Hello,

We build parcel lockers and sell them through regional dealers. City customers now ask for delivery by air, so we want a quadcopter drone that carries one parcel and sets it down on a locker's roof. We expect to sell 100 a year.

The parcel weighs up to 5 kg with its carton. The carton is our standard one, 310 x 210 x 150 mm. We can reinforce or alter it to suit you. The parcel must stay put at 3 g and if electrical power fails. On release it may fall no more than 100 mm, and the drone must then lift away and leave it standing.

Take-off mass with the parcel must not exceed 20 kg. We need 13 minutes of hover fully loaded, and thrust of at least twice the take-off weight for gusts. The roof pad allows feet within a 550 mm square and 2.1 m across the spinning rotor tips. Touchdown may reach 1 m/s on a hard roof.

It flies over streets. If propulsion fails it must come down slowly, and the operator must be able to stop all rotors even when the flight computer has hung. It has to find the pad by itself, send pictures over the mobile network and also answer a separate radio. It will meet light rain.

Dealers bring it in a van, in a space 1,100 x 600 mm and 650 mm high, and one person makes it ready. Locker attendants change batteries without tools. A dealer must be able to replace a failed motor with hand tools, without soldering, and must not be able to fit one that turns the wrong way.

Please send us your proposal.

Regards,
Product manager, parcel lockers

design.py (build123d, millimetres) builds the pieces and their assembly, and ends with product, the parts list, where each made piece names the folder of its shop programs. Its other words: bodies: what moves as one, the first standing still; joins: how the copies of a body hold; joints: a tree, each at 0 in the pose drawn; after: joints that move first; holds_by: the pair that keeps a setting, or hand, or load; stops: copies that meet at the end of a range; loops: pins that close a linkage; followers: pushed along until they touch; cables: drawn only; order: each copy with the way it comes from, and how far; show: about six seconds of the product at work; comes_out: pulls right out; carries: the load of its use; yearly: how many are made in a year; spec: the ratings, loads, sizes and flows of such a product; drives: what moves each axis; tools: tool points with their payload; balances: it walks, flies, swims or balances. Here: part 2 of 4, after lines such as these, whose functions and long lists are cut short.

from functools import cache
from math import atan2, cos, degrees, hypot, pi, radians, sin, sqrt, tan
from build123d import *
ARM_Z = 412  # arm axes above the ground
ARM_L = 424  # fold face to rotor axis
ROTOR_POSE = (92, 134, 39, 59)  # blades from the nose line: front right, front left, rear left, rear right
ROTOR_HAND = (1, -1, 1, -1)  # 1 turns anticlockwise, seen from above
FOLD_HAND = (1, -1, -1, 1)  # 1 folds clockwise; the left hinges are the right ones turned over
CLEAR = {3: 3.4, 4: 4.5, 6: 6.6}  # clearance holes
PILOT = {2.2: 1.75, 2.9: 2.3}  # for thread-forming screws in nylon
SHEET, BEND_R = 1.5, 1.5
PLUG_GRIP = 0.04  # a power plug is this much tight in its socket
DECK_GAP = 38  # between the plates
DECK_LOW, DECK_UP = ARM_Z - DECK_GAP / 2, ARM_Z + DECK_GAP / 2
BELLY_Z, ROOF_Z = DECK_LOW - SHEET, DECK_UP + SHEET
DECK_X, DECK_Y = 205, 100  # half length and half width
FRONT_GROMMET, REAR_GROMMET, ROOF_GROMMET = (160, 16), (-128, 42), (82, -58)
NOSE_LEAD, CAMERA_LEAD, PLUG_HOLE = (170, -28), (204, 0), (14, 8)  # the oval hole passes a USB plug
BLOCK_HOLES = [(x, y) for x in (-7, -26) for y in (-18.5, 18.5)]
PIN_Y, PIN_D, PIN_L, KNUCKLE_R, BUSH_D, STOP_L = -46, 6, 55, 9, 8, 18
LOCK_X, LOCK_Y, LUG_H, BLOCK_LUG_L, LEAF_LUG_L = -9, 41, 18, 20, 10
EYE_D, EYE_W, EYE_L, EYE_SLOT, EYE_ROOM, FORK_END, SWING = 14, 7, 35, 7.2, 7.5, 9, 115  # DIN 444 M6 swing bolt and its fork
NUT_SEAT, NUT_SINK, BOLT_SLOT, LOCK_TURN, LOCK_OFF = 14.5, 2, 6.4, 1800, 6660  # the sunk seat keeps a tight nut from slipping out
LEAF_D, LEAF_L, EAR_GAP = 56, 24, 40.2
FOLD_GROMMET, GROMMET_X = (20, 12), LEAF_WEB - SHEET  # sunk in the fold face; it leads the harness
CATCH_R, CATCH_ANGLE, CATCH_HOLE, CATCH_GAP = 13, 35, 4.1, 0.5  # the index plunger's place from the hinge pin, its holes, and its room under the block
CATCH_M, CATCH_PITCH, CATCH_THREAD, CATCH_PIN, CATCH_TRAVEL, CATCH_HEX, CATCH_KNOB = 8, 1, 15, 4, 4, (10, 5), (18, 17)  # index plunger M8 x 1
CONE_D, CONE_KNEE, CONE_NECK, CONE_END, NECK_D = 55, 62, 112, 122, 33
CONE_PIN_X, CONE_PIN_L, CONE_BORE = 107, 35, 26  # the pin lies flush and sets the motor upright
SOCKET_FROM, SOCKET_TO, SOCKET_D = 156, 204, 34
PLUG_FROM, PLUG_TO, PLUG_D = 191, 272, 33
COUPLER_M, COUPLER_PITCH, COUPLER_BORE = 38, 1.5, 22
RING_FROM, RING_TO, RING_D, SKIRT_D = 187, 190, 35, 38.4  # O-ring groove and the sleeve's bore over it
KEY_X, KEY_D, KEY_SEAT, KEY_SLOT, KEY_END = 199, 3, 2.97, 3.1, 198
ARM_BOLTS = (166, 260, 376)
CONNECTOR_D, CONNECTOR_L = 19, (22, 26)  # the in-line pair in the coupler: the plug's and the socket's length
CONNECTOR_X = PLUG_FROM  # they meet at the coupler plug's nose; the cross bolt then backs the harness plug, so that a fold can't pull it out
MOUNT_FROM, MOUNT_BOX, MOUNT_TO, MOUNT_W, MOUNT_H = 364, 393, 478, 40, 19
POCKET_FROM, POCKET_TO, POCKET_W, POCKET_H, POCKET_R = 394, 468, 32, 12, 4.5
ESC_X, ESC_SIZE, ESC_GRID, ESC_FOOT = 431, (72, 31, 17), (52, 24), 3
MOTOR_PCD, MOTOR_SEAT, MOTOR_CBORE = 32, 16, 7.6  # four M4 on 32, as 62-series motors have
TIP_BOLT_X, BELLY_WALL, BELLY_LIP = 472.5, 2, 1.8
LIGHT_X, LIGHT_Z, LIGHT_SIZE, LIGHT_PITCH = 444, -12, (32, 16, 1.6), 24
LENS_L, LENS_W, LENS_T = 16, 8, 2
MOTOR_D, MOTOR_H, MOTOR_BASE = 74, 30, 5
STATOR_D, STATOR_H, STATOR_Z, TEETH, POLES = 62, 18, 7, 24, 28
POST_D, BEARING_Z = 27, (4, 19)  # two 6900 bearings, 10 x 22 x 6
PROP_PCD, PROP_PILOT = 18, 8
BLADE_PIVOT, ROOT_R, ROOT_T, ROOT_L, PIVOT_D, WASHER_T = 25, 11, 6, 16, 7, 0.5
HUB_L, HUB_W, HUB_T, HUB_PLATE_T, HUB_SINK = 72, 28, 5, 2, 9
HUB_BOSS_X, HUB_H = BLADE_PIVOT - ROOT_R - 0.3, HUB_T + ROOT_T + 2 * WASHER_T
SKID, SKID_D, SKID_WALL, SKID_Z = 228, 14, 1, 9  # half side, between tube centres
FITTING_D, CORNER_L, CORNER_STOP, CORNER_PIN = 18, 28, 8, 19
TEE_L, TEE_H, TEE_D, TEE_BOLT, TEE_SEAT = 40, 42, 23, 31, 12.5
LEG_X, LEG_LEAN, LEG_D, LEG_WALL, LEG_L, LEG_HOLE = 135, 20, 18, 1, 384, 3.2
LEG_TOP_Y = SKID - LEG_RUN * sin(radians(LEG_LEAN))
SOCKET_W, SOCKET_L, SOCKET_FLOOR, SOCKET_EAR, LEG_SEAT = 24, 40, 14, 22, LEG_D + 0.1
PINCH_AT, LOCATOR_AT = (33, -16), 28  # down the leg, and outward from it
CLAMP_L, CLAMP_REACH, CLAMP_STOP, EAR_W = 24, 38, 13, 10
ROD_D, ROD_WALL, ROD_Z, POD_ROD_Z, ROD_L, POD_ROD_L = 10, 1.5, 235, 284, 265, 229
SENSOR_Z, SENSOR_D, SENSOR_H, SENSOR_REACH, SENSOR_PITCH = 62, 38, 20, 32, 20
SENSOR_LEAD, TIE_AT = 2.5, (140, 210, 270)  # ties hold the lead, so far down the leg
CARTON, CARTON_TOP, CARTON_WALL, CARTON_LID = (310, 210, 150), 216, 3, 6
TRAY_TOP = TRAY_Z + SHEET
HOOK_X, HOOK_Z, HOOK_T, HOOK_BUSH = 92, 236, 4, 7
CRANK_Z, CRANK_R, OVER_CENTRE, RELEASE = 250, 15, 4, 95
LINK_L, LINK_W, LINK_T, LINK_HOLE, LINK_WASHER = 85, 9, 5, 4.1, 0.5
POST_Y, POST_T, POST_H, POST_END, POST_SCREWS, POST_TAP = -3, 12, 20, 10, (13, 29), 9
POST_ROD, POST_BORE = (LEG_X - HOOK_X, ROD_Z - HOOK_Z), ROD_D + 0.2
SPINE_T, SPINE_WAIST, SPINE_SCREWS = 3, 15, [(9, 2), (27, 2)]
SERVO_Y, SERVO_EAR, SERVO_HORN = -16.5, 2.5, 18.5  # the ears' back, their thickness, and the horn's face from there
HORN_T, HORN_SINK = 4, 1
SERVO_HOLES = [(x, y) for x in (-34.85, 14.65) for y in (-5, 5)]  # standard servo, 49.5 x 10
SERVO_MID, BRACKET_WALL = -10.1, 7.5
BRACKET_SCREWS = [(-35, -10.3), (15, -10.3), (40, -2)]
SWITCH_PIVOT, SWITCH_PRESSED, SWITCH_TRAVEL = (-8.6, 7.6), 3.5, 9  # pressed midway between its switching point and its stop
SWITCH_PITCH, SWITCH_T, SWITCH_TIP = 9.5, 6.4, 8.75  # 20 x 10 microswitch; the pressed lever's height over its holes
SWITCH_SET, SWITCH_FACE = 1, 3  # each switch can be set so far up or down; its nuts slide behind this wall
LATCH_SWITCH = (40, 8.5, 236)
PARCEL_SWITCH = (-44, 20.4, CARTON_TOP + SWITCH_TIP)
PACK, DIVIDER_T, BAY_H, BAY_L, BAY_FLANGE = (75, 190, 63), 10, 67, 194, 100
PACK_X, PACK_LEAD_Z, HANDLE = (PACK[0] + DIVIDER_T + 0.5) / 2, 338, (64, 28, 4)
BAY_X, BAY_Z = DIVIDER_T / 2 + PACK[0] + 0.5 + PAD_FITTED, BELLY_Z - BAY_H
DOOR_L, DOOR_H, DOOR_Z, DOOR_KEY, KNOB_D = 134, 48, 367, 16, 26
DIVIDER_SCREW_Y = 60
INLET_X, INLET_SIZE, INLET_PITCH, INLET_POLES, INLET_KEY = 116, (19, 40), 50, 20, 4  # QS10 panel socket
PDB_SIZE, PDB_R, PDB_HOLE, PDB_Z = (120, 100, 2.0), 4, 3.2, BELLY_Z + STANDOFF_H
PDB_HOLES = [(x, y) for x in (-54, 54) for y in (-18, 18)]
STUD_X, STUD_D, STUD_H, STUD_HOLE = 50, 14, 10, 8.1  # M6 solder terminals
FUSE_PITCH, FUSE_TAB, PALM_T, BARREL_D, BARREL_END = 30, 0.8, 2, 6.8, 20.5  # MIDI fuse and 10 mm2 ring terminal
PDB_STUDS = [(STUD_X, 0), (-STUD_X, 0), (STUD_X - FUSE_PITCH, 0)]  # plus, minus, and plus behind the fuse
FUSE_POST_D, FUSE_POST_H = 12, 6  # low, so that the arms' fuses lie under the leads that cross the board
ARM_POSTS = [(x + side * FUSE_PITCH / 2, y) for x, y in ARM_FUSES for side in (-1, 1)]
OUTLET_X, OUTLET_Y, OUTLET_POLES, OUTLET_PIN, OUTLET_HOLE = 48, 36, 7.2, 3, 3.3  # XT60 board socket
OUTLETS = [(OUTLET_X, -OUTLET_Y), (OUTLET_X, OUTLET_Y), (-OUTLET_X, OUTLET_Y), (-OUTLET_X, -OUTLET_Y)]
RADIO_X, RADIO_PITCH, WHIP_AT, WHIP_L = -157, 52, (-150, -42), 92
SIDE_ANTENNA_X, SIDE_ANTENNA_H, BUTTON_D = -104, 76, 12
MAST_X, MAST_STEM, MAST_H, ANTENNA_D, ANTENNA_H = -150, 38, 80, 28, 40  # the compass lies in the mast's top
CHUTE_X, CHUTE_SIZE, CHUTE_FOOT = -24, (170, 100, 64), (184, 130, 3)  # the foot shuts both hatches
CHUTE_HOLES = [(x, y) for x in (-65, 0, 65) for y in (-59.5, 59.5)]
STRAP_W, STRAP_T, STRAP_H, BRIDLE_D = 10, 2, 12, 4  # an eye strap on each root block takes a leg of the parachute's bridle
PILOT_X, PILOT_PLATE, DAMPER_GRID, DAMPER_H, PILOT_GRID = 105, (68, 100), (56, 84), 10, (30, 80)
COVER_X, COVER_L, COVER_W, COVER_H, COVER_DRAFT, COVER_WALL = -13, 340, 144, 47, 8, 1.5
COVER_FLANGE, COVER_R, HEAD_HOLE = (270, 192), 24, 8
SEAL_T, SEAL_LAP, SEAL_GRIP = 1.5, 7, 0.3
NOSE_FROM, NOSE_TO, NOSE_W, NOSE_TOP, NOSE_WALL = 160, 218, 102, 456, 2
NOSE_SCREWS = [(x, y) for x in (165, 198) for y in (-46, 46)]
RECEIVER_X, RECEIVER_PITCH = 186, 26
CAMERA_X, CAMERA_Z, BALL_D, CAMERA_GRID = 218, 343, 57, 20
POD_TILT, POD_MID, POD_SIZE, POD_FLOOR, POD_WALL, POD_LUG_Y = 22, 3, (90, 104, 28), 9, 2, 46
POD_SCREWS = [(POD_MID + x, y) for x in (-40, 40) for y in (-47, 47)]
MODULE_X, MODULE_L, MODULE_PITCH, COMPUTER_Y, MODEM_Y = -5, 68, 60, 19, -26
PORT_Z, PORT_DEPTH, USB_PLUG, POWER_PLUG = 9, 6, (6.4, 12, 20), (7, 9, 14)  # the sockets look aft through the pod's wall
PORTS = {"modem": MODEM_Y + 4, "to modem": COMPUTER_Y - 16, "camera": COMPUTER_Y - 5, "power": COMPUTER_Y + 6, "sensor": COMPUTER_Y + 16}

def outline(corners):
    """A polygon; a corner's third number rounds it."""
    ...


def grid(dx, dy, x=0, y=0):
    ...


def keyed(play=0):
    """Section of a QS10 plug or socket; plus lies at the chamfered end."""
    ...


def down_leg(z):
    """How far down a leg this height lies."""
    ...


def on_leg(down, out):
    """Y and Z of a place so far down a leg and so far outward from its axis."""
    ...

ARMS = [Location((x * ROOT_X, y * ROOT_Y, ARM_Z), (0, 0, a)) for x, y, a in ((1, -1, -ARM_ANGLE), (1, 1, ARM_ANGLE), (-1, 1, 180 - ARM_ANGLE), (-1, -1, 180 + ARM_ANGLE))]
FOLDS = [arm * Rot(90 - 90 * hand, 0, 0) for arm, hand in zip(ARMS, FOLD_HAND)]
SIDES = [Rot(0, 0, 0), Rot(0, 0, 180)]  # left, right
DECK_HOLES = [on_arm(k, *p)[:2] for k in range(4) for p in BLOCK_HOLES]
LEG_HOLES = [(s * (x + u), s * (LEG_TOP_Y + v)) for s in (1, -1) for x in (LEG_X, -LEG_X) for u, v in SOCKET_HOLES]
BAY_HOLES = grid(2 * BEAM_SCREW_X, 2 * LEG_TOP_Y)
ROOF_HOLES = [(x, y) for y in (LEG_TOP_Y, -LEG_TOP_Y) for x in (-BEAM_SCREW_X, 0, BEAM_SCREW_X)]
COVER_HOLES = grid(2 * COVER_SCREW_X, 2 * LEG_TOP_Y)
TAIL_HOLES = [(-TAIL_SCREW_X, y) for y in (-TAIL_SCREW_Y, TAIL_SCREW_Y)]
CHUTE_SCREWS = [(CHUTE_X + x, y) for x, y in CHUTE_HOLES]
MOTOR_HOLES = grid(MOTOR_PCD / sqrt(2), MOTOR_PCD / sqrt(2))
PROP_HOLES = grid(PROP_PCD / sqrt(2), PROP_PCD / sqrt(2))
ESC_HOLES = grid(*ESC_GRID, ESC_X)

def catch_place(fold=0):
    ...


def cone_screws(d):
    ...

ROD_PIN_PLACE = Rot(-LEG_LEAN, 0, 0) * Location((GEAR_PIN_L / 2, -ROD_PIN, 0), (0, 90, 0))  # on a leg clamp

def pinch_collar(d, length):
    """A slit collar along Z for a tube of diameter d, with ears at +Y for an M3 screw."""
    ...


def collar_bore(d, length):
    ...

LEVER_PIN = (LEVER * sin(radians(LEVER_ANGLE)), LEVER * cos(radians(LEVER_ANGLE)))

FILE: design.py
@cache
def make_link():
    with BuildPart() as link:
        with BuildSketch():
            with Locations((LINK_L / 2, 0)):
                SlotCenterToCenter(LINK_L, LINK_W)
        extrude(amount=LINK_T)
        with Locations((0, 0), (LINK_L, 0)):
            Hole(LINK_HOLE / 2)
    return link.part


def hook_post_side():
    foot, far = TRAY_TOP - HOOK_Z, LEG_X - HOOK_X + POST_END
    top = foot + POST_H
    return outline([(-POST_END, foot), (far, foot), (far, top, 6), (-POST_END, top, 6)])


@cache
def make_hook_post():
    """Carries a hook's pivot, at the origin, and hands its load to the cross rod."""
    with BuildPart() as post:
        extrude(hook_post_side(), amount=POST_T / 2, both=True)
        with Locations((0, 0), *SPINE_SCREWS):
            Hole(2)
        with Locations(POST_ROD):
            Hole(POST_BORE / 2)
        with Locations([Location((x, TRAY_TOP - HOOK_Z, 0), (90, 0, 0)) for x in POST_SCREWS]):
            Hole(1.5, POST_TAP)
    return post.part


@cache
def make_spine():
    """Joins the two posts, so that the parcel's weight doesn't bend the tray; its waist passes under the servo."""
    end = LEG_X + POST_END
    half = [(end, 0, 2), (end, POST_H, 6), (HOOK_X, POST_H, 10), (HOOK_X - 20, SPINE_WAIST, 10)]
    with BuildPart() as spine:
        with BuildSketch():
            add(outline(half + [(-x, z, r) for x, z, r in half[::-1]]))
            for d, holes in ((CLEAR[4], SPINE_SCREWS), (POST_BORE + 0.2, [POST_ROD])):
                with Locations([(side * (HOOK_X + x), HOOK_Z - TRAY_TOP + z) for side in (1, -1) for x, z in holes]):
                    Circle(d / 2, mode=Mode.SUBTRACT)
        extrude(amount=SPINE_T, dir=(0, 0, 1))
    return spine.part


@cache
def make_servo_bracket():
    """Holds the servo, both switches and the crank's stop; drawn about the aircraft's centre line."""
    low, stop = (Align.CENTER, Align.CENTER, Align.MIN), CRANK_Z - CRANK_R * sin(radians(OVER_CENTRE)) - 5
    with BuildPart() as bracket:
        extrude(Plane.XY.offset(TRAY_TOP) * outline([(-56, 8, 2), (-56, SERVO_Y + SERVO_EAR, 4), (26, SERVO_Y + SERVO_EAR, 4), (52, -9, 4), (52, 1, 2), (-30, 1, 2), (-30, 8, 1)]), amount=3, dir=(0, 0, 1))
        with BuildSketch(Plane.XZ.offset(-SERVO_Y - SERVO_EAR)):
            with Locations((SERVO_MID, (TRAY_TOP + CRANK_Z + 15) / 2)):
                Rectangle(62, CRANK_Z + 15 - TRAY_TOP)
            with Locations((SERVO_MID, CRANK_Z)):
                Rectangle(40.9, 20.5, mode=Mode.SUBTRACT)  # standard servo's window
            with Locations([(x, CRANK_Z + z) for x, z in SERVO_HOLES]):
                Circle(PILOT[2.9] / 2, mode=Mode.SUBTRACT)
        extrude(amount=-BRACKET_WALL)
        with Locations((CRANK_R, -2.5, TRAY_TOP)):
            Box(8, 8, stop - TRAY_TOP, align=low)  # the crank rests here, past its dead centre
        for (x, y, z), foot in ((LATCH_SWITCH, TRAY_TOP), (PARCEL_SWITCH, PARCEL_SWITCH[2] - 5)):
            screws = [x - SWITCH_PITCH / 2, x + SWITCH_PITCH / 2]
            with BuildSketch(Plane.XZ.offset(SWITCH_T - y)):
                with Locations((x, foot)):
                    Rectangle(20, z + 4 - foot, align=(Align.CENTER, Align.MIN))
                with Locations([(at, z) for at in screws]):
                    SlotCenterToCenter(2 * SWITCH_SET, 2.4, rotation=90, mode=Mode.SUBTRACT)
            extrude(amount=BRACKET_WALL + 1)
            with Locations([(at, y - SWITCH_T - SWITCH_FACE, z - SWITCH_SET - 2.5) for at in screws]):
                Box(4.3, 2, 10, align=(Align.CENTER, Align.MAX, Align.MIN), mode=Mode.SUBTRACT)  # an M2 nut slides here and can't turn
        with Locations([Location((x, y, TRAY_TOP), (180, 0, 0)) for x, y in BRACKET_SCREWS]):
            Hole(PILOT[2.9] / 2, 10)
    return bracket.part


# ---- Battery bay
@cache
def make_battery_tray():
    """A hat section; its floor lies at Z = 0."""
    x, r = BAY_X, BEND_R + SHEET
    half = [(x + SHEET, -SHEET, r), (x + SHEET, BAY_H - SHEET, BEND_R), (BAY_FLANGE, BAY_H - SHEET), (BAY_FLANGE, BAY_H), (x, BAY_H, r), (x, 0, BEND_R)]
    with BuildPart() as tray:
        extrude(Plane.XZ * outline(half + [(-c[0], *c[1:]) for c in half[::-1]]), amount=BAY_L / 2, both=True)
        with BuildSketch():
            with Locations(BAY_HOLES + [(0, DIVIDER_SCREW_Y), (0, -DIVIDER_SCREW_Y)]):
                Circle(CLEAR[3] / 2)
            with GridLocations(86, 88, 2, 2):
                RectangleRounded(46, 68, 10)  # cooling
        extrude(amount=BAY_H, both=True, mode=Mode.SUBTRACT)
        with BuildSketch(Plane.YZ):
            with Locations((-44, BAY_H / 2), (44, BAY_H / 2)):
                RectangleRounded(68, 34, 10)  # cooling
        extrude(amount=BAY_FLANGE, both=True, mode=Mode.SUBTRACT)
    return tray.part


@cache
def make_divider():
    """Stands between the packs; each end takes a door's knob and has a peg that keeps the door level."""
    height, knob = BAY_H - 0.5, DOOR_Z - BAY_Z
    with BuildPart() as divider:
        with BuildSketch(Plane.YZ):
            with Locations((0, height / 2)):
                Rectangle(BAY_L, height)
            with Locations([(y, height / 2 + 2.5) for y in (-56, 0, 56)]):
                RectangleRounded(50, height - 15, 8, mode=Mode.SUBTRACT)
        extrude(amount=DIVIDER_T / 2, both=True)
        for side in SIDES:
            with Locations(side * Location((0, BAY_L / 2, knob), (-90, 0, 0))):
                Hole(2.5, 12)
                with Locations((0, DOOR_KEY)):
                    Cone(2.5, 2.1, 3, align=(Align.CENTER, Align.CENTER, Align.MIN))
            with Locations(side * Location((0, DIVIDER_SCREW_Y, 0), (180, 0, 0))):
                Hole(PILOT[2.9] / 2, 12)
    return divider.part


@cache
def make_battery_door():
    with BuildPart() as door:
        with BuildSketch():
            RectangleRounded(DOOR_L, DOOR_H, 3)
            Circle(CLEAR[4] / 2, mode=Mode.SUBTRACT)
            with Locations((0, DOOR_KEY)):
                Circle(2.65, mode=Mode.SUBTRACT)
        extrude(amount=SHEET)
    return door.part


# ---- Boards, covers and pod
@cache
def make_distribution_board():
    with BuildPart() as board:
        with BuildSketch():
            RectangleRounded(*PDB_SIZE[:2], PDB_R)
            with Locations(PDB_HOLES):
                Circle(PDB_HOLE / 2, mode=Mode.SUBTRACT)
            with Locations(PDB_STUDS + ARM_POSTS):
                Circle(STUD_HOLE / 2, mode=Mode.SUBTRACT)
            with Locations(OUTLETS):
                with GridLocations(0, OUTLET_POLES, 1, 2):
                    Circle(OUTLET_HOLE / 2, mode=Mode.SUBTRACT)
        extrude(amount=PDB_SIZE[2])
    return board.part


@cache
def make_controller_plate():
    with BuildPart() as plate:
        with BuildSketch():
            RectangleRounded(*PILOT_PLATE, 6)
            RectangleRounded(32, 56, 6, mode=Mode.SUBTRACT)
            with Locations(grid(*DAMPER_GRID) + grid(*PILOT_GRID)):
                Circle(CLEAR[3] / 2, mode=Mode.SUBTRACT)
        extrude(amount=SHEET)
    return plate.part


def cover_form(inset):
    """The cover's outside, or with an inset its inside, which is the forming tool."""
    with BuildPart() as form:
        with BuildSketch():
            with Locations((COVER_X, 0)):
                RectangleRounded(COVER_L - 2 * inset, COVER_W - 2 * inset, COVER_R - inset)
        extrude(amount=COVER_H - inset, taper=COVER_DRAFT)
        fillet(form.edges().group_by(Axis.Z)[-1], 8 - inset)
    return form.part


def cover_rim():
    with BuildSketch() as rim:
        RectangleRounded(*COVER_FLANGE, 8)
        with Locations((COVER_X, 0)):
            RectangleRounded(COVER_L + 4, COVER_W + 4, COVER_R + 2)
        fillet([v for v in rim.vertices() if abs(abs(v.X) - COVER_FLANGE[0] / 2) < 0.01 and abs(v.Y) < COVER_W / 2 + 3], 5)
    return rim.sketch


def cover_windows():
    with BuildSketch() as windows:
        with Locations((CHUTE_X, 0)):
            RectangleRounded(CHUTE_SIZE[0] + 2, CHUTE_SIZE[1] + 2, 13)
        with Locations((MAST_X, 0)):
            Circle(ANTENNA_D / 2 + 1)
    return windows.sketch


@cache
def make_cover():
    with BuildPart() as cover:
        extrude(cover_rim(), amount=COVER_WALL)
        add(cover_form(0))
        add(cover_form(COVER_WALL), mode=Mode.SUBTRACT)
        extrude(cover_windows(), amount=COVER_H, mode=Mode.SUBTRACT)
        with Locations(COVER_HOLES):
            Hole(CLEAR[3] / 2)
        with Locations(ROOF_HOLES):
            Hole(HEAD_HOLE / 2)  # the frame's screws clamp metal only
    return cover.part


@cache
def make_cover_seal():
    """Bonded under the cover's roof; its lips grip the parachute's case and the mast."""
    with BuildPart() as seal:
        with BuildSketch():
            with Locations((CHUTE_X, 0)):
                RectangleRounded(CHUTE_SIZE[0] + 2 * SEAL_LAP, CHUTE_SIZE[1] + 2 * SEAL_LAP, 12 + SEAL_LAP)
            SlotCenterPoint(((MAST_X + CHUTE_X) / 2, 0), (MAST_X, 0), ANTENNA_D + 10)
            with Locations((CHUTE_X, 0)):
                RectangleRounded(CHUTE_SIZE[0] - 2 * SEAL_GRIP, CHUTE_SIZE[1] - 2 * SEAL_GRIP, 12 - SEAL_GRIP, mode=Mode.SUBTRACT)
            with Locations((MAST_X, 0)):
                Circle(ANTENNA_D / 2 - SEAL_GRIP, mode=Mode.SUBTRACT)
        extrude(amount=SEAL_T)
    return seal.part


@cache
def make_nose():
    """Stands on the upper plate, at Z = 0; its skirt closes the frame's front."""
    top, skirt = NOSE_TOP - ROOF_Z, DECK_LOW + 0.5 - ROOF_Z
    side = lambda w: outline([(NOSE_FROM + w, -w), (DECK_X + 1 - w, -w), (DECK_X + 1 - w, skirt - w), (NOSE_TO - w, skirt - w), (NOSE_TO - w, top - w, 5 - w), (NOSE_FROM + w, top - w, 5 - w)])
    with BuildPart() as nose:
        extrude(Plane.XZ * side(0), amount=NOSE_W / 2, both=True)
        extrude(Plane.XZ * side(NOSE_WALL), amount=NOSE_W / 2 - NOSE_WALL, both=True, mode=Mode.SUBTRACT)
        with Locations(NOSE_SCREWS):
            Cylinder(3.5, top - 1.5, align=(Align.CENTER, Align.CENTER, Align.MIN))
        with Locations([Location((x, y, 0), (180, 0, 0)) for x, y in NOSE_SCREWS]):
            Hole(PILOT[2.9] / 2, 10)
    return nose.part


@cache
def make_pod():
    """Holds the computer and the modem; the cross rod runs along Y through the origin."""
    length, width, height = POD_SIZE
    lugs = [Location((0, y, 0), (-90, 0, 0)) for y in (-POD_LUG_Y, POD_LUG_Y)]
    with BuildPart() as pod:
        with BuildSketch(Plane.XY.offset(POD_FLOOR)):
            with Locations((POD_MID, 0)):
                RectangleRounded(length, width, 5)
        extrude(amount=height)
        with BuildSketch(Plane.XY.offset(POD_FLOOR + POD_WALL)):
            with Locations((POD_MID, 0)):
                RectangleRounded(length - 2 * POD_WALL, width - 2 * POD_WALL, 3)
            with Locations(POD_SCREWS):
                Circle(3.5, mode=Mode.SUBTRACT)
        extrude(amount=height, mode=Mode.SUBTRACT)
        with BuildSketch():
            for y, window in ((COMPUTER_Y, 38), (MODEM_Y, 22)):
                with Locations((MODULE_X, y)):
                    RectangleRounded(48, window, 3)  # the cases shed their heat here
                    with GridLocations(MODULE_PITCH, 0, 2, 1):
                        Circle(CLEAR[3] / 2)
        extrude(amount=POD_FLOOR + POD_WALL, mode=Mode.SUBTRACT)
        with BuildSketch(Plane.YZ.offset(POD_MID - length / 2)):
            for y, window in ((COMPUTER_Y, 42), (MODEM_Y, 24)):
                with Locations((y, POD_FLOOR + POD_WALL + PORT_Z)):
                    RectangleRounded(window, 15, 2)  # the plugs go in from outside
        extrude(amount=POD_WALL, mode=Mode.SUBTRACT)
        with Locations([(x, y, POD_FLOOR + height) for x, y in POD_SCREWS]):
            Hole(PILOT[2.9] / 2, 10)
        with Locations(lugs):
            add(pinch_collar(ROD_D, 10))
            with Locations((0, -POD_FLOOR / 2)):
                Box(12, POD_FLOOR, 10)
        for lug in lugs:
            revolve(lug * collar_bore(ROD_D, 10), Axis.Y, mode=Mode.SUBTRACT)
    return pod.part


@cache
def make_pod_lid():
    with BuildPart() as lid:
        with BuildSketch():
            with Locations((POD_MID, 0)):
                RectangleRounded(*POD_SIZE[:2], 5)
            with Locations(POD_SCREWS):
                Circle(CLEAR[3] / 2, mode=Mode.SUBTRACT)
        extrude(amount=POD_WALL)
    return lid.part


# ---- Bought parts
FOOT = (Align.CENTER, Align.CENTER, Align.MIN)
HEAD = (Align.CENTER, Align.CENTER, Align.MAX)


@cache
def make_screw(kind, d, length):
    """ISO 4762 cap, ISO 7380 button, ISO 10642 countersunk, or a pan head for plastics."""
    r = d / 2
    head, top, drive = {"cap": ([(0.75 * d + 0.5, 0), (0.75 * d + 0.5, d, 0.1 * d)], d, 0.8 * d),
                        "button": ([(0.95 * d, 0), (0.95 * d, 0.1 * d), (0.7 * d, 0.55 * d, 0.5 * d)], 0.55 * d, 0.62 * d),
                        "sunk": ([(1.12 * d, 0)], 0, 0.62 * d),
                        "pan": ([(0.95 * d, 0), (0.95 * d, 0.83 * d, 0.35 * d)], 0.83 * d, 0.55 * d)}[kind]
    tip = [(0.1 * d, -length), (r, 0.8 * d - length)] if kind == "pan" else [(0.38 * d, -length), (r, 0.12 * d - length)]
    with BuildPart() as screw:
        revolve(Plane.XZ * outline([(0, -length), *tip, (r, -0.62 * d * (kind == "sunk")), *head, (0, top)]), Axis.Z)
        with BuildSketch(Plane.XY.offset(top)):
            RegularPolygon(drive / 2, 6, major_radius=False)
        extrude(amount=-0.4 * d, mode=Mode.SUBTRACT)
    return screw.part


@cache
def make_nut(d, flats, height, collar=0):
    with BuildPart() as nut:
        with BuildSketch():
            RegularPolygon(flats / 2, 6, major_radius=False)
        extrude(amount=height)
        if collar:
            Cylinder(0.47 * flats, height + collar, align=FOOT)
        Hole(d / 2)
    return nut.part


@cache
def make_ring(bore, d, height):
    """A washer, sleeve or standoff that stands on Z = 0."""
    with BuildPart() as ring:
        Cylinder(d / 2, height, align=FOOT)
        Hole(bore / 2)
    return ring.part


@cache
def make_flanged(bore, d, depth, flange, height):
    """A bush or clinch nut: its flange stands on Z = 0 and its shank goes down."""
    with BuildPart() as bush:
        Cylinder(flange / 2, height, align=FOOT)
        Cylinder(d / 2, depth, align=HEAD)
        Hole(bore / 2)
    return bush.part


@cache
def make_shoulder_screw(d, length, m, thread, neck, neck_l, head, head_h):
    """The shoulder's end lies on Z = 0."""
    r, top = d / 2 - 0.01, length + head_h
    with BuildPart() as screw:
        revolve(Plane.XZ * outline([(0, -thread), (m / 2, -thread), (m / 2, -neck_l), (neck / 2, -neck_l), (neck / 2, 0), (r, 0), (r, length),
                                    (head / 2, length), (head / 2, top, 0.4), (0, top)]), Axis.Z)
        with BuildSketch(Plane.XY.offset(top)):
            RegularPolygon(d / 4, 6, major_radius=False)
        extrude(amount=-head_h / 2, mode=Mode.SUBTRACT)
    return screw.part


@cache
def make_swing_bolt():
    """Its eye turns about Z, and its shank points to +X."""
    with BuildPart() as bolt:
        Sphere(EYE_D / 2)
        Box(EYE_D + 1, EYE_D + 1, EYE_W, mode=Mode.INTERSECT)
        Cylinder(3, EYE_L, rotation=(0, 90, 0), align=FOOT)
        Hole(PIN_D / 2 + 0.025)
    return bolt.part


@cache
def make_lock_nut():
    """DIN 6926 M6. A spanner's 4 N m give 3.3 kN; full thrust needs 2.1 to keep the fold face shut."""
    with BuildPart() as nut:
        add(make_nut(6, 10, 6.5, 2.6))
        revolve(Plane.XZ * outline([(3, 0), (7.1, 0), (7.1, 1.1), (4.5, 2.2), (3, 2.2)]), Axis.Z)
    return nut.part


@cache
def make_catch_body():
    """The hexagon stands on Z = 0 and the thread goes down."""
    with BuildPart() as body:
        Cylinder(CATCH_M / 2, CATCH_THREAD, align=HEAD)
        chamfer(body.edges().group_by(Axis.Z)[0], 0.6)
        with BuildSketch():
            RegularPolygon(CATCH_HEX[0] / 2, 6, major_radius=False)
        extrude(amount=CATCH_HEX[1])
        Hole(CATCH_PIN / 2 + 0.03)
    return body.part


@cache
def make_catch_pin():
    """Sprung in, with its knob."""
    tip, low, r, knob = -CATCH_THREAD - CATCH_TRAVEL, CATCH_HEX[1] + 0.3, CATCH_PIN / 2, CATCH_KNOB[0] / 2
    top = low + CATCH_KNOB[1]
    with BuildPart() as pin:
        revolve(Plane.XZ * outline([(0, tip), (r - 0.3, tip), (r, tip + 0.3), (r, low), (5.5, low), (5.5, low + 6, 4), (knob, low + 10, 1), (knob, top, 4), (0, top)]), Axis.Z)
    return pin.part


@cache
def make_spring_pin(d, length):
    """ISO 8752, as it sits in its hole; it runs down from Z = 0."""
    with BuildPart() as pin:
        Cylinder(d / 2, length, align=HEAD)
        chamfer(pin.edges().filter_by(GeomType.CIRCLE), d / 15)
        Hole(0.3 * d)
        with Locations((0, -d / 2)):
            Box(0.12 * d, d, 2 * length, mode=Mode.SUBTRACT)
    return pin.part


@cache
def make_eye_strap():
    """Its holes lie on Y and suit a root block's inner screws."""
    pitch, r = 2 * BLOCK_HOLES[-1][1], 7
    end, waist = (pitch + STRAP_W) / 2, STRAP_H - r
    with BuildPart() as strap:
        with BuildSketch(Plane.YZ):
            Rectangle(2 * end, STRAP_T, align=(Align.CENTER, Align.MIN))
            with Locations((0, waist - r)):
                SlotCenterToCenter(2 * r, 2 * (r + STRAP_T), rotation=90)
                SlotCenterToCenter(2 * r, 2 * r, rotation=90, mode=Mode.SUBTRACT)
        extrude(amount=STRAP_W / 2, both=True)
        with BuildSketch():
            SlotCenterToCenter(pitch, STRAP_W, rotation=90)
            with Locations(pair(pitch, True)):
                Circle(CLEAR[4] / 2, mode=Mode.SUBTRACT)
        extrude(amount=2 * STRAP_H, mode=Mode.INTERSECT)
    return strap.part


@cache
def make_insert():
    with BuildPart() as insert:
        Cylinder(2.5, 8, align=HEAD)
        Hole(2)
    return insert.part


@cache
def make_door_knob():
    with BuildPart() as knob:
        revolve(Plane.XZ * outline([(0, -10), (2, -10), (2, 0), (6, 0), (6, 2), (KNOB_D / 2, 2, 0.5), (KNOB_D / 2, 7, 2), (0, 7)]), Axis.Z)
    return knob.part


@cache
def make_dowel(d, length):
    with BuildPart() as pin:
        Cylinder(d / 2, length, align=FOOT)
        chamfer(pin.edges().filter_by(GeomType.CIRCLE), d / 10)
    return pin.part


@cache
def make_o_ring():
    with BuildPart() as ring:
        Torus(RING_D / 2 + 1, 1)
    return ring.part


@cache
def make_grommet(hole, bore):
    r = hole / 2
    with BuildPart() as grommet:
        revolve(Plane.XZ * outline([(bore / 2, 2, 0.5), (r + 2.5, 2, 1.2), (r + 2.5, 0), (r, 0), (r, -SHEET), (r + 0.8, -SHEET), (r - 0.3, -SHEET - 2), (bore / 2, -SHEET - 2, 0.5)]), Axis.Z)
    return grommet.part


@cache
def make_motor_base():
    with BuildPart() as base:
        Cylinder(MOTOR_D / 2 - 2, MOTOR_BASE, align=FOOT)
        Cylinder(POST_D / 2, STATOR_Z + STATOR_H, align=FOOT)
        with PolarLocations(26, 8, 22.5):
            Cylinder(5, 2 * MOTOR_BASE, mode=Mode.SUBTRACT)  # cooling air
        with Locations([(x, y, MOTOR_BASE) for x, y in MOTOR_HOLES]):
            Hole(2, MOTOR_BASE)
        Hole(9.5)
        Cylinder(11, BEARING_Z[0] + 6, align=FOOT, mode=Mode.SUBTRACT)
        with Locations((0, 0, BEARING_Z[1])):
            Cylinder(11, 6, align=FOOT, mode=Mode.SUBTRACT)
    return base.part


@cache
def make_motor_stator():
    with BuildPart() as stator:
        with BuildSketch(Plane.XY.offset(STATOR_Z)):
            Circle(STATOR_D / 2)
            Circle(STATOR_D / 2 - 1.5, mode=Mode.SUBTRACT)
            with PolarLocations(STATOR_D / 2, TEETH, 180 / TEETH):
                Rectangle(4, 1.6, mode=Mode.SUBTRACT)
            Circle(20)
            with PolarLocations(25, TEETH):
                Rectangle(10.4, 2.4)
            Circle(POST_D / 2, mode=Mode.SUBTRACT)
        extrude(amount=STATOR_H)
    return stator.part


@cache
def make_motor_winding():
    with BuildPart() as winding:
        with BuildSketch(Plane.XY.offset(STATOR_Z - 1.4)):
            with PolarLocations(24.7, TEETH):
                Rectangle(9, 5)
        extrude(amount=STATOR_H + 2.8)
        with Locations((0, 0, STATOR_Z - 1.4)):
            add(make_ring(38, 42, 1.4))  # the links between the coils
        with BuildSketch(Plane.XY.offset(STATOR_Z)):
            with PolarLocations(25, TEETH):
                Rectangle(11, 2.4)
        extrude(amount=STATOR_H, mode=Mode.SUBTRACT)
    return winding.part


@cache
def make_motor_bearing():
    with BuildPart() as bearing:
        revolve(Plane.XZ * outline([(5, 0), (6.9, 0), (6.9, 0.4), (9.3, 0.4), (9.3, 0), (11, 0), (11, 6), (9.3, 6), (9.3, 5.6), (6.9, 5.6), (6.9, 6), (5, 6)]), Axis.Z)
    return bearing.part


@cache
def make_motor_bell():
    r, top = MOTOR_D / 2, STATOR_Z + STATOR_H
    with BuildPart() as bell:
        revolve(Plane.XZ * outline([(r - 2.5, MOTOR_BASE + 0.6), (r, MOTOR_BASE + 0.6), (r, MOTOR_H - 1.5, 3), (20, MOTOR_H), (PROP_PILOT / 2, MOTOR_H),
                                    (PROP_PILOT / 2, top + 0.5), (12.5, top + 0.5), (16, top + 2), (r - 2.5, top + 1.8)]), Axis.Z)
        with BuildSketch(Plane.XY.offset(top)):
            with PolarLocations(26, 8, 22.5):
                RectangleRounded(12, 12, 3)  # air windows between the spokes
        extrude(amount=MOTOR_H, mode=Mode.SUBTRACT)
        with Locations(PROP_HOLES):
            Hole(1.5)
    return bell.part


@cache
def make_motor_magnets():
    r = MOTOR_D / 2 - 2.5
    with BuildPart() as magnets:
        with BuildSketch(Plane.XY.offset(STATOR_Z)):
            Circle(r)
            Circle(STATOR_D / 2 + 0.4, mode=Mode.SUBTRACT)
            with PolarLocations(r - 2.4, POLES):
                Rectangle(4, 1.4, mode=Mode.SUBTRACT)
        extrude(amount=STATOR_H)
    return magnets.part


@cache
def make_motor_shaft():
    """With the end screw and washer under the lower bearing."""
    low, high, pilot = BEARING_Z[0], BEARING_Z[1] + 6, PROP_PILOT / 2 - 0.02
    with BuildPart() as shaft:
        revolve(Plane.XZ * outline([(0, 0.8), (3.5, 0.8), (3.5, low - 1), (6.5, low - 1), (6.5, low), (4.99, low), (4.99, high), (6.5, high), (6.5, high + 0.5),
                                    (pilot, high + 0.5), (pilot, MOTOR_H + 4, 0.5), (0, MOTOR_H + 4)]), Axis.Z)
    return shaft.part


def module(length, width, height, r, holes=(), tap=3, depth=6):
    """A cased unit that stands on Z = 0, with tapped holes in its foot."""
    with BuildPart() as case:
        with BuildSketch():
            RectangleRounded(length, width, r)
        extrude(amount=height)
        chamfer(case.edges().group_by(Axis.Z)[-1], min(r / 3, 3))
        for x, y in holes:
            with Locations((x, y)):
                Cylinder(tap / 2, depth, align=FOOT, mode=Mode.SUBTRACT)
    return case.part


def pair(pitch, across=False):
    return [(0, s * pitch / 2) if across else (s * pitch / 2, 0) for s in (-1, 1)]


@cache
def make_speed_controller():
    """Its heat plate lies on Z = 0; the potting is cut back round the four screws."""
    with BuildPart() as esc:
        add(module(*ESC_SIZE, POCKET_R))
        with BuildSketch(Plane.XY.offset(ESC_FOOT)):
            with GridLocations(ESC_GRID[0], ESC_GRID[1] + 6, 2, 2):
                SlotCenterToCenter(6, 7, rotation=90)
        extrude(amount=ESC_SIZE[2], mode=Mode.SUBTRACT)
        with Locations(grid(*ESC_GRID)):
            Hole(1.6)
    return esc.part


@cache
def make_coupler_connector():
    """On the speed controller's leads; two rubber ribs hold it in the coupler plug's bore."""
    r, rib, end = CONNECTOR_D / 2, (COUPLER_BORE + PLUG_GRIP) / 2, CONNECTOR_X + CONNECTOR_L[1]
    ribs = [corner for x in (CONNECTOR_X + 4, CONNECTOR_X + 9) for corner in ((x, r), (x + 0.5, rib), (x + 3, rib), (x + 3.5, r))]
    with BuildPart() as connector:
        revolve(outline([(CONNECTOR_X + 8, 0), (CONNECTOR_X + 8, r - 2), (CONNECTOR_X, r - 2), (CONNECTOR_X, r), *ribs, (end, r, 1), (end, 0)]), Axis.X)
        with Locations((CONNECTOR_X, 0, r - 2)):
            Box(16, 3, 3)  # key
    return connector.part


@cache
def make_harness_plug():
    r, spigot, start = CONNECTOR_D / 2, (CONNECTOR_D + PLUG_GRIP) / 2 - 2, CONNECTOR_X - CONNECTOR_L[0]
    with BuildPart() as plug:
        revolve(outline([(start, 0), (start, r, 1), (CONNECTOR_X, r), (CONNECTOR_X, spigot), (CONNECTOR_X + 7.5, spigot, 0.5), (CONNECTOR_X + 7.5, 0)]), Axis.X)
        with Locations((CONNECTOR_X, 0, r - 1)):
            Box(17, 3.2, 5.2, mode=Mode.SUBTRACT)  # keyway
    return plug.part


@cache
def make_battery():
    """The handle lies at the leads' end, under the door."""
    width, reach, bar = HANDLE
    with BuildPart() as pack:
        Box(*PACK, align=FOOT)
        fillet(pack.edges(), 4)
        with BuildSketch(Plane.XY.offset(2)):
            with Locations((0, PACK[1] / 2)):
                RectangleRounded(width, 2 * reach, 12)
                RectangleRounded(width - 2 * bar, 2 * (reach - bar), 12 - bar, mode=Mode.SUBTRACT)
        extrude(amount=bar)
    return pack.part


@cache
def make_pad(*size):
    with BuildPart() as pad:
        Box(*size, align=FOOT)
    return pad.part


@cache
def make_battery_socket():
    """Its flange stands on Z = 0 and its mouth looks down."""
    with BuildPart() as socket:
        with BuildSketch():
            RectangleRounded(INLET_SIZE[0] + 3, INLET_PITCH + 9, 4)
            with Locations(pair(INLET_PITCH, True)):
                Circle(1.5, mode=Mode.SUBTRACT)
        extrude(amount=5)
        extrude(keyed(), amount=-9)
        extrude(Plane.XY.offset(-9) * keyed(-1.5), amount=8, mode=Mode.SUBTRACT)
        with Locations(pair(INLET_POLES, True)):
            Cylinder(4.5, 13, align=FOOT)  # solder cups; the leads lie in them sideways
    return socket.part

@cache
def make_battery_plug():
    with BuildPart() as plug:
        extrude(keyed(), amount=-21)
        extrude(keyed(PLUG_GRIP / 2 - 1.5), amount=8)
    return plug.part


@cache
def make_arm_socket():
    """Lies on the board with its mouth to +X; its pins are at the origin."""
    with BuildPart() as socket:
        with Locations((5.5, 0)):
            Box(17, 16, 8.5, align=FOOT)
        with Locations((10.5, 0, 4.25)):
            Box(7, 13.6, 6, mode=Mode.SUBTRACT)
        with Locations(pair(OUTLET_POLES, True)):
            Cylinder(OUTLET_PIN / 2, PDB_SIZE[2] + 1, align=HEAD)
    return socket.part


@cache
def make_arm_plug():
    with BuildPart() as plug:
        with Locations((19, 0, 4.25)):
            Box(10, 16, 8.2)
        chamfer(plug.edges().filter_by(Axis.X).group_by(Axis.Y)[0], 2)  # keyed by its chamfers
        with Locations((10.5, 0, 4.25)):
            Box(7, 13.6 + PLUG_GRIP, 6 + PLUG_GRIP)
    return plug.part


@cache
def make_cable_lug():
    with BuildPart() as lug:
        with BuildSketch():
            with Locations((4, 0)):
                SlotCenterToCenter(8, 11)
            Circle(3.2, mode=Mode.SUBTRACT)
        extrude(amount=PALM_T)
        with Locations((BARREL_END - 4.5, 0, BARREL_D / 2)):
            Cylinder(BARREL_D / 2, 9, rotation=(0, 90, 0))
    return lug.part


@cache
def make_main_fuse():
    with BuildPart() as fuse:
        with BuildSketch():
            SlotCenterToCenter(FUSE_PITCH, 11.5)
            with Locations(pair(FUSE_PITCH)):
                Circle(3.2, mode=Mode.SUBTRACT)
        extrude(amount=FUSE_TAB)
        with Locations((0, 0, -2.5)):
            Box(16, 12, 8.3, align=FOOT)
    return fuse.part


@cache
def make_cable_tie():
    """Drawn tight round the leg and the lead, which lies at +X."""
    with BuildPart() as tie:
        for strap, mode in ((1.2, Mode.ADD), (0, Mode.SUBTRACT)):
            with BuildSketch():
                Circle(LEG_D / 2 + strap)
                with Locations(((LEG_D + SENSOR_LEAD) / 2, 0)):
                    Circle(SENSOR_LEAD / 2 + strap + 0.1)
                make_hull()
            extrude(amount=1.8, both=True, mode=mode)
        with Locations((0, -LEG_D / 2 - 2.4)):
            Box(6.4, 4.6, 6.2)
    return tie.part


@cache
def make_flight_controller():
    with BuildPart() as controller:
        add(module(44.3, 94.5, 17.3, 4, grid(*PILOT_GRID)))
        with Locations((0, 0, 9)):
            add(module(38.4, 38.4, 22, 3))
        with Locations([(x, y, 17.3) for x in (-12, 0, 12) for y in (-38, -27, 27, 38)]):
            Box(9, 5, 8, mode=Mode.SUBTRACT)  # signal sockets
    return controller.part


@cache
def make_damper():
    with BuildPart() as damper:
        revolve(Plane.XZ * outline([(1.5, 0), (4.5, 0), (4.5, 1), (5.5, DAMPER_H / 2, 6), (4.5, DAMPER_H - 1), (4.5, DAMPER_H), (1.5, DAMPER_H)]), Axis.Z)
    return damper.part


@cache
def make_parachute():
    with BuildPart() as chute:
        add(module(*CHUTE_SIZE, 12))
        with BuildSketch():
            RectangleRounded(*CHUTE_FOOT[:2], 5)
            with Locations(CHUTE_HOLES):
                Circle(CLEAR[3] / 2, mode=Mode.SUBTRACT)
        extrude(amount=CHUTE_FOOT[2])
        with BuildSketch(Plane.XY.offset(CHUTE_SIZE[2] - 10)):
            RectangleRounded(CHUTE_SIZE[0] + 2, CHUTE_SIZE[1] + 2, 13)
            RectangleRounded(CHUTE_SIZE[0] - 2, CHUTE_SIZE[1] - 2, 11, mode=Mode.SUBTRACT)
        extrude(amount=1, mode=Mode.SUBTRACT)  # the lid's seam
    return chute.part


@cache
def make_radio():
    return module(36, 64, 14, 3, pair(RADIO_PITCH, True))


@cache
def make_receiver():
    return module(34, 38, 14, 6, pair(RECEIVER_PITCH, True))


@cache
def make_compass():
    """Its stem stands on Z = 0, and the antenna screws into its top."""
    r = ANTENNA_D / 2
    with BuildPart() as compass:
        revolve(Plane.XZ * outline([(0, -8), (5, -8), (5, 0), (9, 0), (9, 4), (6, 6), (6, MAST_STEM), (r, MAST_STEM + 3, 2), (r, MAST_H, 1), (3, MAST_H), (3, MAST_H - 7), (0, MAST_H - 7)]), Axis.Z)
    return compass.part


def ports(y, *names):
    """The mouths of these sockets in the rear face of the unit that lies at y."""
    with BuildPart() as mouths:
        with Locations([(-MODULE_L / 2, PORTS[name] - y, PORT_Z) for name in names]):
            Box(2 * PORT_DEPTH, 3, 8)
    return mouths.part


@cache
def make_port_plug(width, height, length):
    """Its shoulder lies on Z = 0 and its tongue goes down."""
    with BuildPart() as plug:
        with BuildSketch():
            RectangleRounded(height, width, 2)
        extrude(amount=length)
        Box(8 + PLUG_GRIP, 3 + PLUG_GRIP, PORT_DEPTH - 0.5, align=HEAD)
    return plug.part


@cache
def make_computer():
    with BuildPart() as computer:
        add(module(MODULE_L, 46, 20, 3, pair(MODULE_PITCH)))
        add(ports(COMPUTER_Y, "to modem", "camera", "power", "sensor"), mode=Mode.SUBTRACT)
        with GridLocations(0, 5, 1, 7):
            Box(44, 2.5, 6, mode=Mode.SUBTRACT)  # fins
    return computer.part


@cache
def make_modem():
    with BuildPart() as modem:
        add(module(MODULE_L, 30, 16, 3, pair(MODULE_PITCH)))
        add(ports(MODEM_Y, "modem"), mode=Mode.SUBTRACT)
    return modem.part


@cache
def make_whip():
    with BuildPart() as whip:
        revolve(Plane.XZ * outline([(0, -8), (3, -8), (3, 0), (5, 0), (5, 24), (3.5, 30), (3, WHIP_L, 2.5), (0, WHIP_L)]), Axis.Z)
    return whip.part


@cache
def make_antenna():
    r = ANTENNA_D / 2
    with BuildPart() as antenna:
        revolve(Plane.XZ * outline([(0, -6), (3, -6), (3, 0), (r - 0.5, 0, 1), (r - 1.5, ANTENNA_H, 8), (0, ANTENNA_H)]), Axis.Z)
    return antenna.part


@cache
def make_arming_button():
    r = BUTTON_D / 2
    with BuildPart() as button:
        revolve(Plane.XZ * outline([(0, -15), (r, -15), (r, 0), (r + 1.5, 0), (r + 1, 1.5), (4.5, 1.5), (4.5, 2.5, 0.5), (0, 2.5)]), Axis.Z)
        with Locations([(x, 0, -15) for x in (-2, 2)]):
            Box(2, 0.6, 4, align=HEAD)
    return button.part


@cache
def make_side_antenna():
    """An elbow on a bulkhead socket; the stub rises along Y."""
    with BuildPart() as antenna:
        revolve(Plane.XZ * outline([(0, -8), (3, -8), (3, 0), (6, 0), (6, 14, 2), (0, 14)]), Axis.Z)
        revolve(Plane.XY.offset(8) * outline([(0, 0), (4.5, 0), (4.5, 20), (5.5, 50), (4, SIDE_ANTENNA_H, 3), (0, SIDE_ANTENNA_H)]), Axis((0, 0, 8), (0, 1, 0)))
    return antenna.part


@cache
def make_landing_sensor():
    with BuildPart() as sensor:
        Cylinder(SENSOR_D / 2, SENSOR_H, align=FOOT)
        fillet(sensor.edges().group_by(Axis.Z)[-1], 4)
        with Locations([(x, y, SENSOR_H) for x, y in pair(14, True)]):
            Hole(5, 1.5)  # camera and rangefinder windows
        with Locations(pair(SENSOR_PITCH)):
            Cylinder(1.5, 6, align=FOOT, mode=Mode.SUBTRACT)
    return sensor.part


@cache
def make_camera_base():
    with BuildPart() as base:
        with Locations((0, 0, BELLY_Z - CAMERA_Z)):
            Cylinder(20, 8, align=HEAD)
            Hole(5, 8)
            with Locations(grid(CAMERA_GRID, CAMERA_GRID)):
                Hole(1.5, 6)
    return base.part


@cache
def make_camera_yoke():
    r, top = BALL_D / 2, BELLY_Z - CAMERA_Z - 8
    with BuildPart() as yoke:
        Sphere(r)
        with BuildSketch(Plane.YZ):
            with Locations((0, top / 2)):
                RectangleRounded(2 * r - 5, top, 8)
        extrude(amount=11, both=True)
        with Locations((0, 0, top)):
            Cylinder(18, 9, align=HEAD)
            Cylinder(4.95, 7, align=FOOT)  # pan shaft
        Cylinder(r + 1, 2 * r - 15, rotation=(90, 0, 0), mode=Mode.SUBTRACT)
        Cylinder(4, 2 * r - 7, rotation=(90, 0, 0), mode=Mode.SUBTRACT)
    return yoke.part


@cache
def make_camera_ball():
    r = BALL_D / 2
    with BuildPart() as ball:
        Sphere(r)
        Box(BALL_D, 2 * r - 15.2, BALL_D, mode=Mode.INTERSECT)
        Cylinder(3.95, 2 * r - 7.2, rotation=(90, 0, 0))  # tilt shaft
        with Locations(Plane.YZ.offset(r)):
            Hole(10, 4)  # lens
    return ball.part


@cache
def make_servo_case():
    with BuildPart() as case:
        with Locations((SERVO_MID, 0, -26.7)):
            Box(40.4, 20, 36.7, align=FOOT)
        fillet(case.edges().filter_by(Axis.Z), 1)
        with BuildSketch():
            with Locations((SERVO_MID, 0)):
                RectangleRounded(54.5, 20, 1.6)
            with Locations(SERVO_HOLES):
                Circle(2.2, mode=Mode.SUBTRACT)
        extrude(amount=SERVO_EAR)
        Cylinder(6.5, 11.6, align=FOOT)
        with Locations((0, 0, 11.6)):
            Hole(3, 2)
    return case.part


@cache
def make_servo_output():
    with BuildPart() as output:
        with Locations((0, 0, 15.4)):
            Cylinder(2.95, 5.8, align=HEAD)  # 25-tooth spline
            Hole(1.5, 4.8)
    return output.part


@cache
def make_servo_horn():
    with BuildPart() as horn:
        with BuildSketch(Plane.XY.offset(SERVO_HORN)):
            SlotCenterToCenter(2 * CRANK_R, 10)
        extrude(amount=-HORN_T)
        with Locations((0, 0, 12.1)):
            Cylinder(4.5, 3, align=FOOT)
            Cylinder(2.95, 3.3, align=FOOT, mode=Mode.SUBTRACT)
        with Locations((0, 0, SERVO_HORN)):
            CounterBoreHole(1.6, 3, HORN_SINK)
        with Locations(pair(2 * CRANK_R)):
            Hole(1.5)
    return horn.part


@cache
def make_switch_case():
    with BuildPart() as case:
        with Locations((0, 2.2, 0)):
            Box(19.8, 10.2, SWITCH_T, align=FOOT)
        with Locations([(x, -6.1, SWITCH_T / 2) for x in (-8, 0.8, 8)]):
            Box(0.5, 6.4, 3.2)
        with Locations(pair(SWITCH_PITCH)):
            Hole(1.2)
        with Locations((*SWITCH_PIVOT, SWITCH_T / 2)):
            Cylinder(0.65, 3.8, mode=Mode.SUBTRACT)
    return case.part


@cache
def make_switch_lever():
    """Drawn pressed."""
    with BuildPart() as lever:
        with Locations(Location((*SWITCH_PIVOT, SWITCH_T / 2), (0, 0, SWITCH_PRESSED))):
            Cylinder(0.6, 3.6)
            with Locations((8, 0)):
                Box(16, 0.3, 3.6)
    return lever.part


@cache
def make_carton():
    length, width, height = CARTON
    with BuildPart() as carton:
        Box(*CARTON, align=HEAD)
        fillet(carton.edges(), 2)
        with Locations((0, 0, -CARTON_LID)):
            Box(length - 2 * CARTON_WALL, width - 2 * CARTON_WALL, height - CARTON_LID - CARTON_WALL, align=HEAD, mode=Mode.SUBTRACT)
        with GridLocations(2 * HOOK_X + 36, 0, 2, 1):
            Box(36, 12, 3 * CARTON_LID, mode=Mode.SUBTRACT)  # slots for the hooks
    return carton.part


# ---- Where the copies stand
def up(points, z):
    return [Pos(x, y, z) for x, y in points]


def down(points, z):
    return [Location((x, y, z), (180, 0, 0)) for x, y in points]


def each(frames, places):
    return [frame * place for frame in frames for place in places]


def upright(x, y, z, turn=0):
    """For a flat piece of the holder: its Z looks to the left, and it is turned nose up by turn."""
    return Pos(x, y, z) * Rot(-90, 0, 0) * Rot(0, 0, -turn)


def crank_pin(side):
    return side * CRANK_R * cos(radians(OVER_CENTRE)), CRANK_Z - side * CRANK_R * sin(radians(OVER_CENTRE))


def lever_pin(side):
    return side * (HOOK_X + LEVER_PIN[0]), HOOK_Z + LEVER_PIN[1]


def link_place(side):
    (x0, z0), (x1, z1) = crank_pin(side), lever_pin(side)
    return upright(x0, HOOK_T / 2 + LINK_WASHER, z0, degrees(atan2(z1 - z0, x1 - x0)))


def on_legs(legs, z):
    return [LEGS[k] * Pos(0, 0, -down_leg(z)) for k in legs]


def pinch(frames, d, side):
    """The screw (side 1) or the nut (side -1) of a pinch collar."""
    return each(frames, [Location((side * EAR_W / 2, d / 2 + 7, 0), (0, side * 90, 0))])


LEG_TOPS = each(SIDES, [Pos(x, LEG_TOP_Y, BELLY_Z) for x in (LEG_X, -LEG_X)])  # front left, rear left, rear right, front right
LEGS = each(LEG_TOPS, [Rot(LEG_LEAN, 0, 0)])
TEES = on_legs(range(4), SKID_Z)
CLAMPS = on_legs(range(4), ROD_Z) + on_legs((0, 3), POD_ROD_Z)
SENSOR_CLAMP = on_legs([0], SENSOR_Z)
SENSOR_SHELF = SENSOR_CLAMP[0] * Rot(-LEG_LEAN, 0, 0) * Pos(0, -SENSOR_REACH)
POD = Location((LEG_X, 0, POD_ROD_Z), (0, -POD_TILT, 0))
POD_LUGS = [POD * Location((0, y, 0), (-90, 0, 0)) for y in (-POD_LUG_Y, POD_LUG_Y)]
HINGES = [arm * Pos(0, hand * PIN_Y) for arm, hand in zip(ARMS, FOLD_HAND)]
LOCKS = [arm * Pos(LOCK_X, hand * LOCK_Y) for arm, hand in zip(ARMS, FOLD_HAND)]
CATCHES = [arm * Location((catch_place()[0], hand * catch_place()[1], -DECK_GAP / 2 - CATCH_GAP - CATCH_THREAD), (180, 0, 0)) for arm, hand in zip(ARMS, FOLD_HAND)]
COUPLERS = [arm * Rot(90 - 90 * hand, 0, 0) for arm, hand in zip(ARMS, ROTOR_HAND)]  # the key lies below on the clockwise arms, so that the hands can't be swapped
STRAPS = each(ARMS, [Pos(BLOCK_HOLES[-1][0], 0, ROOF_Z - ARM_Z)])
CORNERS = [Rot(0, 0, a) * Pos(-SKID, -SKID, SKID_Z) for a in (180, 270, 0, 90)]
RAIL_ENDS = [corner * Rot(0, 0, 90 * ((k + cross) % 2)) * Pos(CORNER_PIN, 0) for cross in (0, 1) for k, corner in enumerate(CORNERS)]  # side rails, then cross rails
BEAMS = each(SIDES, [Location((0, DECK_Y, ARM_Z), (90, 0, 0))])
MOTORS = each(ARMS, [Pos(ARM_L, 0, MOUNT_H)])
ROTORS = [Location(m.position, (0, 0, pose)) for m, pose in zip(MOTORS, ROTOR_POSE)]
HUBS = each(ROTORS, [Pos(0, 0, MOTOR_H)])
PIVOTS = each(HUBS, [side * Pos(BLADE_PIVOT, 0) for side in SIDES])
BLADES = each(PIVOTS, [Pos(0, 0, HUB_T + WASHER_T + ROOT_T / 2)])
BOLT_SEATS = list(zip(ARM_BOLTS, (SOCKET_D / 2, PLUG_D / 2, MOUNT_H)))
SERVO = upright(0, SERVO_Y, CRANK_Z)
CRANK = upright(0, SERVO_Y, CRANK_Z, -OVER_CENTRE)
SWITCHES = [Location(LATCH_SWITCH, (90, 0, 0)), Location(PARCEL_SWITCH, (90, 0, 180))]
LINK_PINS = [upright(x, HOOK_T / 2, z) for side in (1, -1) for x, z in (crank_pin(side), lever_pin(side))]
HOOK_PIVOTS = [upright(side * HOOK_X, POST_Y, HOOK_Z) for side in (1, -1)]
DOORS = each(SIDES, [Location((0, BAY_L / 2, DOOR_Z), (-90, 0, 0))])
OUTLET_PLACES = [Location((x, y, PDB_Z + PDB_SIZE[2]), (0, 0, 180 * (x < 0))) for x, y in OUTLETS]
STUD_Z = PDB_Z + PDB_SIZE[2] + STUD_H
LUGS = [Location((x, y, STUD_Z + FUSE_TAB * (x > 0)), (0, 0, 180 * (x < 0))) for x, y in PDB_STUDS[:2]]
STUD_TOPS = each(LUGS, [Pos(0, 0, PALM_T)]) + up(PDB_STUDS[2:], STUD_Z + FUSE_TAB)
FUSE_POST_Z = PDB_Z + PDB_SIZE[2] + FUSE_POST_H
FUSE_POST_TOPS = up(ARM_POSTS, FUSE_POST_Z + FUSE_TAB)
PILOT_Z = ROOF_Z + DAMPER_H
CAMERA = Pos(CAMERA_X, 0, CAMERA_Z)
MODULE_HOLES = [(MODULE_X + x, y) for y in (COMPUTER_Y, MODEM_Y) for x, _ in pair(MODULE_PITCH)]
PLUGS = {name: POD * Location((MODULE_X - MODULE_L / 2, y, POD_FLOOR + POD_WALL + PORT_Z), (0, -90, 0)) for name, y in PORTS.items()}
BEAM_HOLES = BAY_HOLES + TAIL_HOLES, ROOF_HOLES + TAIL_HOLES  # below, above

AT = {
    "Lower plate": [Pos(0, 0, BELLY_Z)],
    "Upper plate": [Pos(0, 0, DECK_UP)],
    "Side beam": BEAMS,
    "Tail plate": [Rot(0, 0, 90) * Location((0, DECK_X, ARM_Z), (90, 0, 0))],
    "Clinch nut": up(BEAM_HOLES[0], DECK_LOW + SHEET) + down(BEAM_HOLES[1], DECK_UP - SHEET) + down(CHUTE_SCREWS, DECK_UP) + down(COVER_HOLES, DECK_UP - SHEET),
    "Beam screw": down(BAY_HOLES, BELLY_Z - SHEET) + down(TAIL_HOLES, BELLY_Z) + up(BEAM_HOLES[1], ROOF_Z),
    "Deck screw": down(DECK_HOLES, BELLY_Z) + each(ARMS, up(BLOCK_HOLES[:2], ROOF_Z - ARM_Z)),
    "Eye strap": STRAPS,
    "Strap screw": each(ARMS, up(BLOCK_HOLES[2:], ROOF_Z - ARM_Z + STRAP_T)),
    "Grommet": up([REAR_GROMMET], DECK_LOW) + up([ROOF_GROMMET], ROOF_Z),
    "Front grommet": up([FRONT_GROMMET], DECK_LOW),
    "Nose grommet": up([NOSE_LEAD], ROOF_Z),
    "Root block": FOLDS[:2],
    "Rear root block": FOLDS[2:],
    "Block liner": ARMS,
    "Hinge bush": each(HINGES, up([(0, 0)], DECK_GAP / 2) + down([(0, 0)], -DECK_GAP / 2)),
    "Hinge bolt": each(HINGES, up([(0, 0)], LEAF_D / 2 - PIN_L)),
    "Hinge washer": each(HINGES, down([(0, 0)], -LEAF_D / 2)),
    "Hinge nut": each(HINGES, down([(0, 0)], -LEAF_D / 2 - 1)),
    "Hinge leaf": FOLDS,
    "Fold grommet": each(ARMS, [Location((GROMMET_X, 0, 0), (0, -90, 0))]),
    "Catch body": CATCHES,
    "Catch pin": CATCHES,
    "Catch nut": each(CATCHES, [Pos(0, 0, (LEAF_D - DECK_GAP) / 2 - CATCH_GAP - CATCH_THREAD)]),
    "Swing bolt": LOCKS,
    "Swing pin": each(LOCKS, [Pos(0, 0, -LUG_H / 2)]),
    "Lock nut": each(LOCKS, [Location((LEAF_LUG_L - NUT_SINK - LOCK_X, 0, 0), (0, 90, 0))]),
    "Arm cone": ARMS,
    "Cone screw": each(ARMS, cone_screws(CONE_D)),
    "Cone pin": each(ARMS, [Pos(CONE_PIN_X, 0, CONE_PIN_L / 2)]),
    "Inner tube": ARMS,
    "Outer tube": ARMS,
    "Coupler socket": COUPLERS,
    "Coupler plug": COUPLERS,
    "Coupler connector": ARMS,
    "Harness plug": ARMS,
    "Lock sleeve": ARMS,
    "Key pin": each(COUPLERS, [Pos(KEY_X, 0, COUPLER_BORE / 2 + 0.2)]),
    "Sleeve O-ring": each(ARMS, [Location(((RING_FROM + RING_TO) / 2, 0, 0), (0, 90, 0))]),
    "Coupler bolt": each(ARMS, [Pos(x, 0, z) for x, z in BOLT_SEATS[:2]]),
    "Mount bolt": each(ARMS, up([(ARM_BOLTS[2], 0), (TIP_BOLT_X, 0)], MOUNT_H)),
    "Arm nut": each(ARMS, [Location((x, 0, -z), (180, 0, 0)) for x, z in BOLT_SEATS + [(TIP_BOLT_X, MOUNT_H)]]),
    "Motor mount": ARMS,
    "Motor screw": each(MOTORS, down(MOTOR_HOLES, MOTOR_SEAT - MOUNT_H)),
    "Speed controller": each(ARMS, down([(ESC_X, 0)], POCKET_H)),
    "Controller bolt": each(ARMS, down(ESC_HOLES, POCKET_H - ESC_FOOT)),
    "Belly cover": ARMS,
    "Lens": each(ARMS, down([(LIGHT_X, 0)], LENS_T - MOUNT_H)),
    "Light board": each(ARMS, down([(LIGHT_X, 0)], LIGHT_Z + LIGHT_SIZE[2])),
    "Light screw": each(ARMS, up([(LIGHT_X + x, y) for x, y in pair(LIGHT_PITCH)], LIGHT_Z + LIGHT_SIZE[2])),
    "Motor base": MOTORS,
    "Motor stator": MOTORS,
    "Motor winding": MOTORS,
    "Motor bearing": each(MOTORS, [Pos(0, 0, z) for z in BEARING_Z]),
    "Motor bell": ROTORS,
    "Motor magnets": ROTORS,
    "Motor shaft": ROTORS,
    "Hub": HUBS,
    "Hub plate": each(HUBS, [Pos(0, 0, HUB_H)]),
    "Hub screw": each(HUBS, up(PROP_HOLES, HUB_H + HUB_PLATE_T)),
    "Blade CCW": [b for k, b in enumerate(BLADES) if ROTOR_HAND[k // 2] > 0],
    "Blade CW": [b for k, b in enumerate(BLADES) if ROTOR_HAND[k // 2] < 0],
    "Blade bolt": each(PIVOTS, [Rot(180, 0, 0)]),
    "Blade sleeve": each(PIVOTS, [Pos(0, 0, HUB_T)]),
    "Blade washer": each(PIVOTS, [Pos(0, 0, z) for z in (HUB_T, HUB_H - WASHER_T)]),
    "Blade nut": each(PIVOTS, [Pos(0, 0, HUB_H + HUB_PLATE_T)]),
    "Leg socket": LEG_TOPS,
    "Socket screw": [Pos(x, y, DECK_LOW + SHEET * (k % 3 == 0)) for k, (x, y) in enumerate(LEG_HOLES)],
    "Pinch screw": each(LEG_TOPS, [Location((SOCKET_W / 2, *on_leg(*PINCH_AT)), (0, 90, 0))]),
    "Locating screw": each(LEGS, [Location((0, SOCKET_W / 2, -LOCATOR_AT), (-90, 0, 0))]),
    "Leg": LEGS,
    "Skid tee": TEES,
    "Tee bolt": each(TEES, [Location((TEE_SEAT, 0, TEE_BOLT), (0, 90, 0))]),
    "Tee nut": each(TEES, [Location((-TEE_SEAT, 0, TEE_BOLT), (0, -90, 0))]),
    "Skid tube": each(SIDES, [Location((0, SKID, SKID_Z), (0, 90, 0))]),
    "Cross rail": each(SIDES, [Rot(0, 0, 90) * Location((0, SKID, SKID_Z), (0, 90, 0))]),
    "Skid corner": CORNERS,
    "Gear pin": each(each(TEES, [Rot(-LEG_LEAN, 0, 0)]) + RAIL_ENDS, down([(0, 0)], -SKID_D / 2)) + each(CLAMPS, [ROD_PIN_PLACE]),
    "Clamp pin": each(CLAMPS, [Location((LEG_D / 2 + 3, 0, 0), (0, 90, 0))]),
    "Leg clamp": CLAMPS,
    "Clamp bolt": pinch(CLAMPS + SENSOR_CLAMP, LEG_D, 1) + pinch(POD_LUGS, ROD_D, 1),
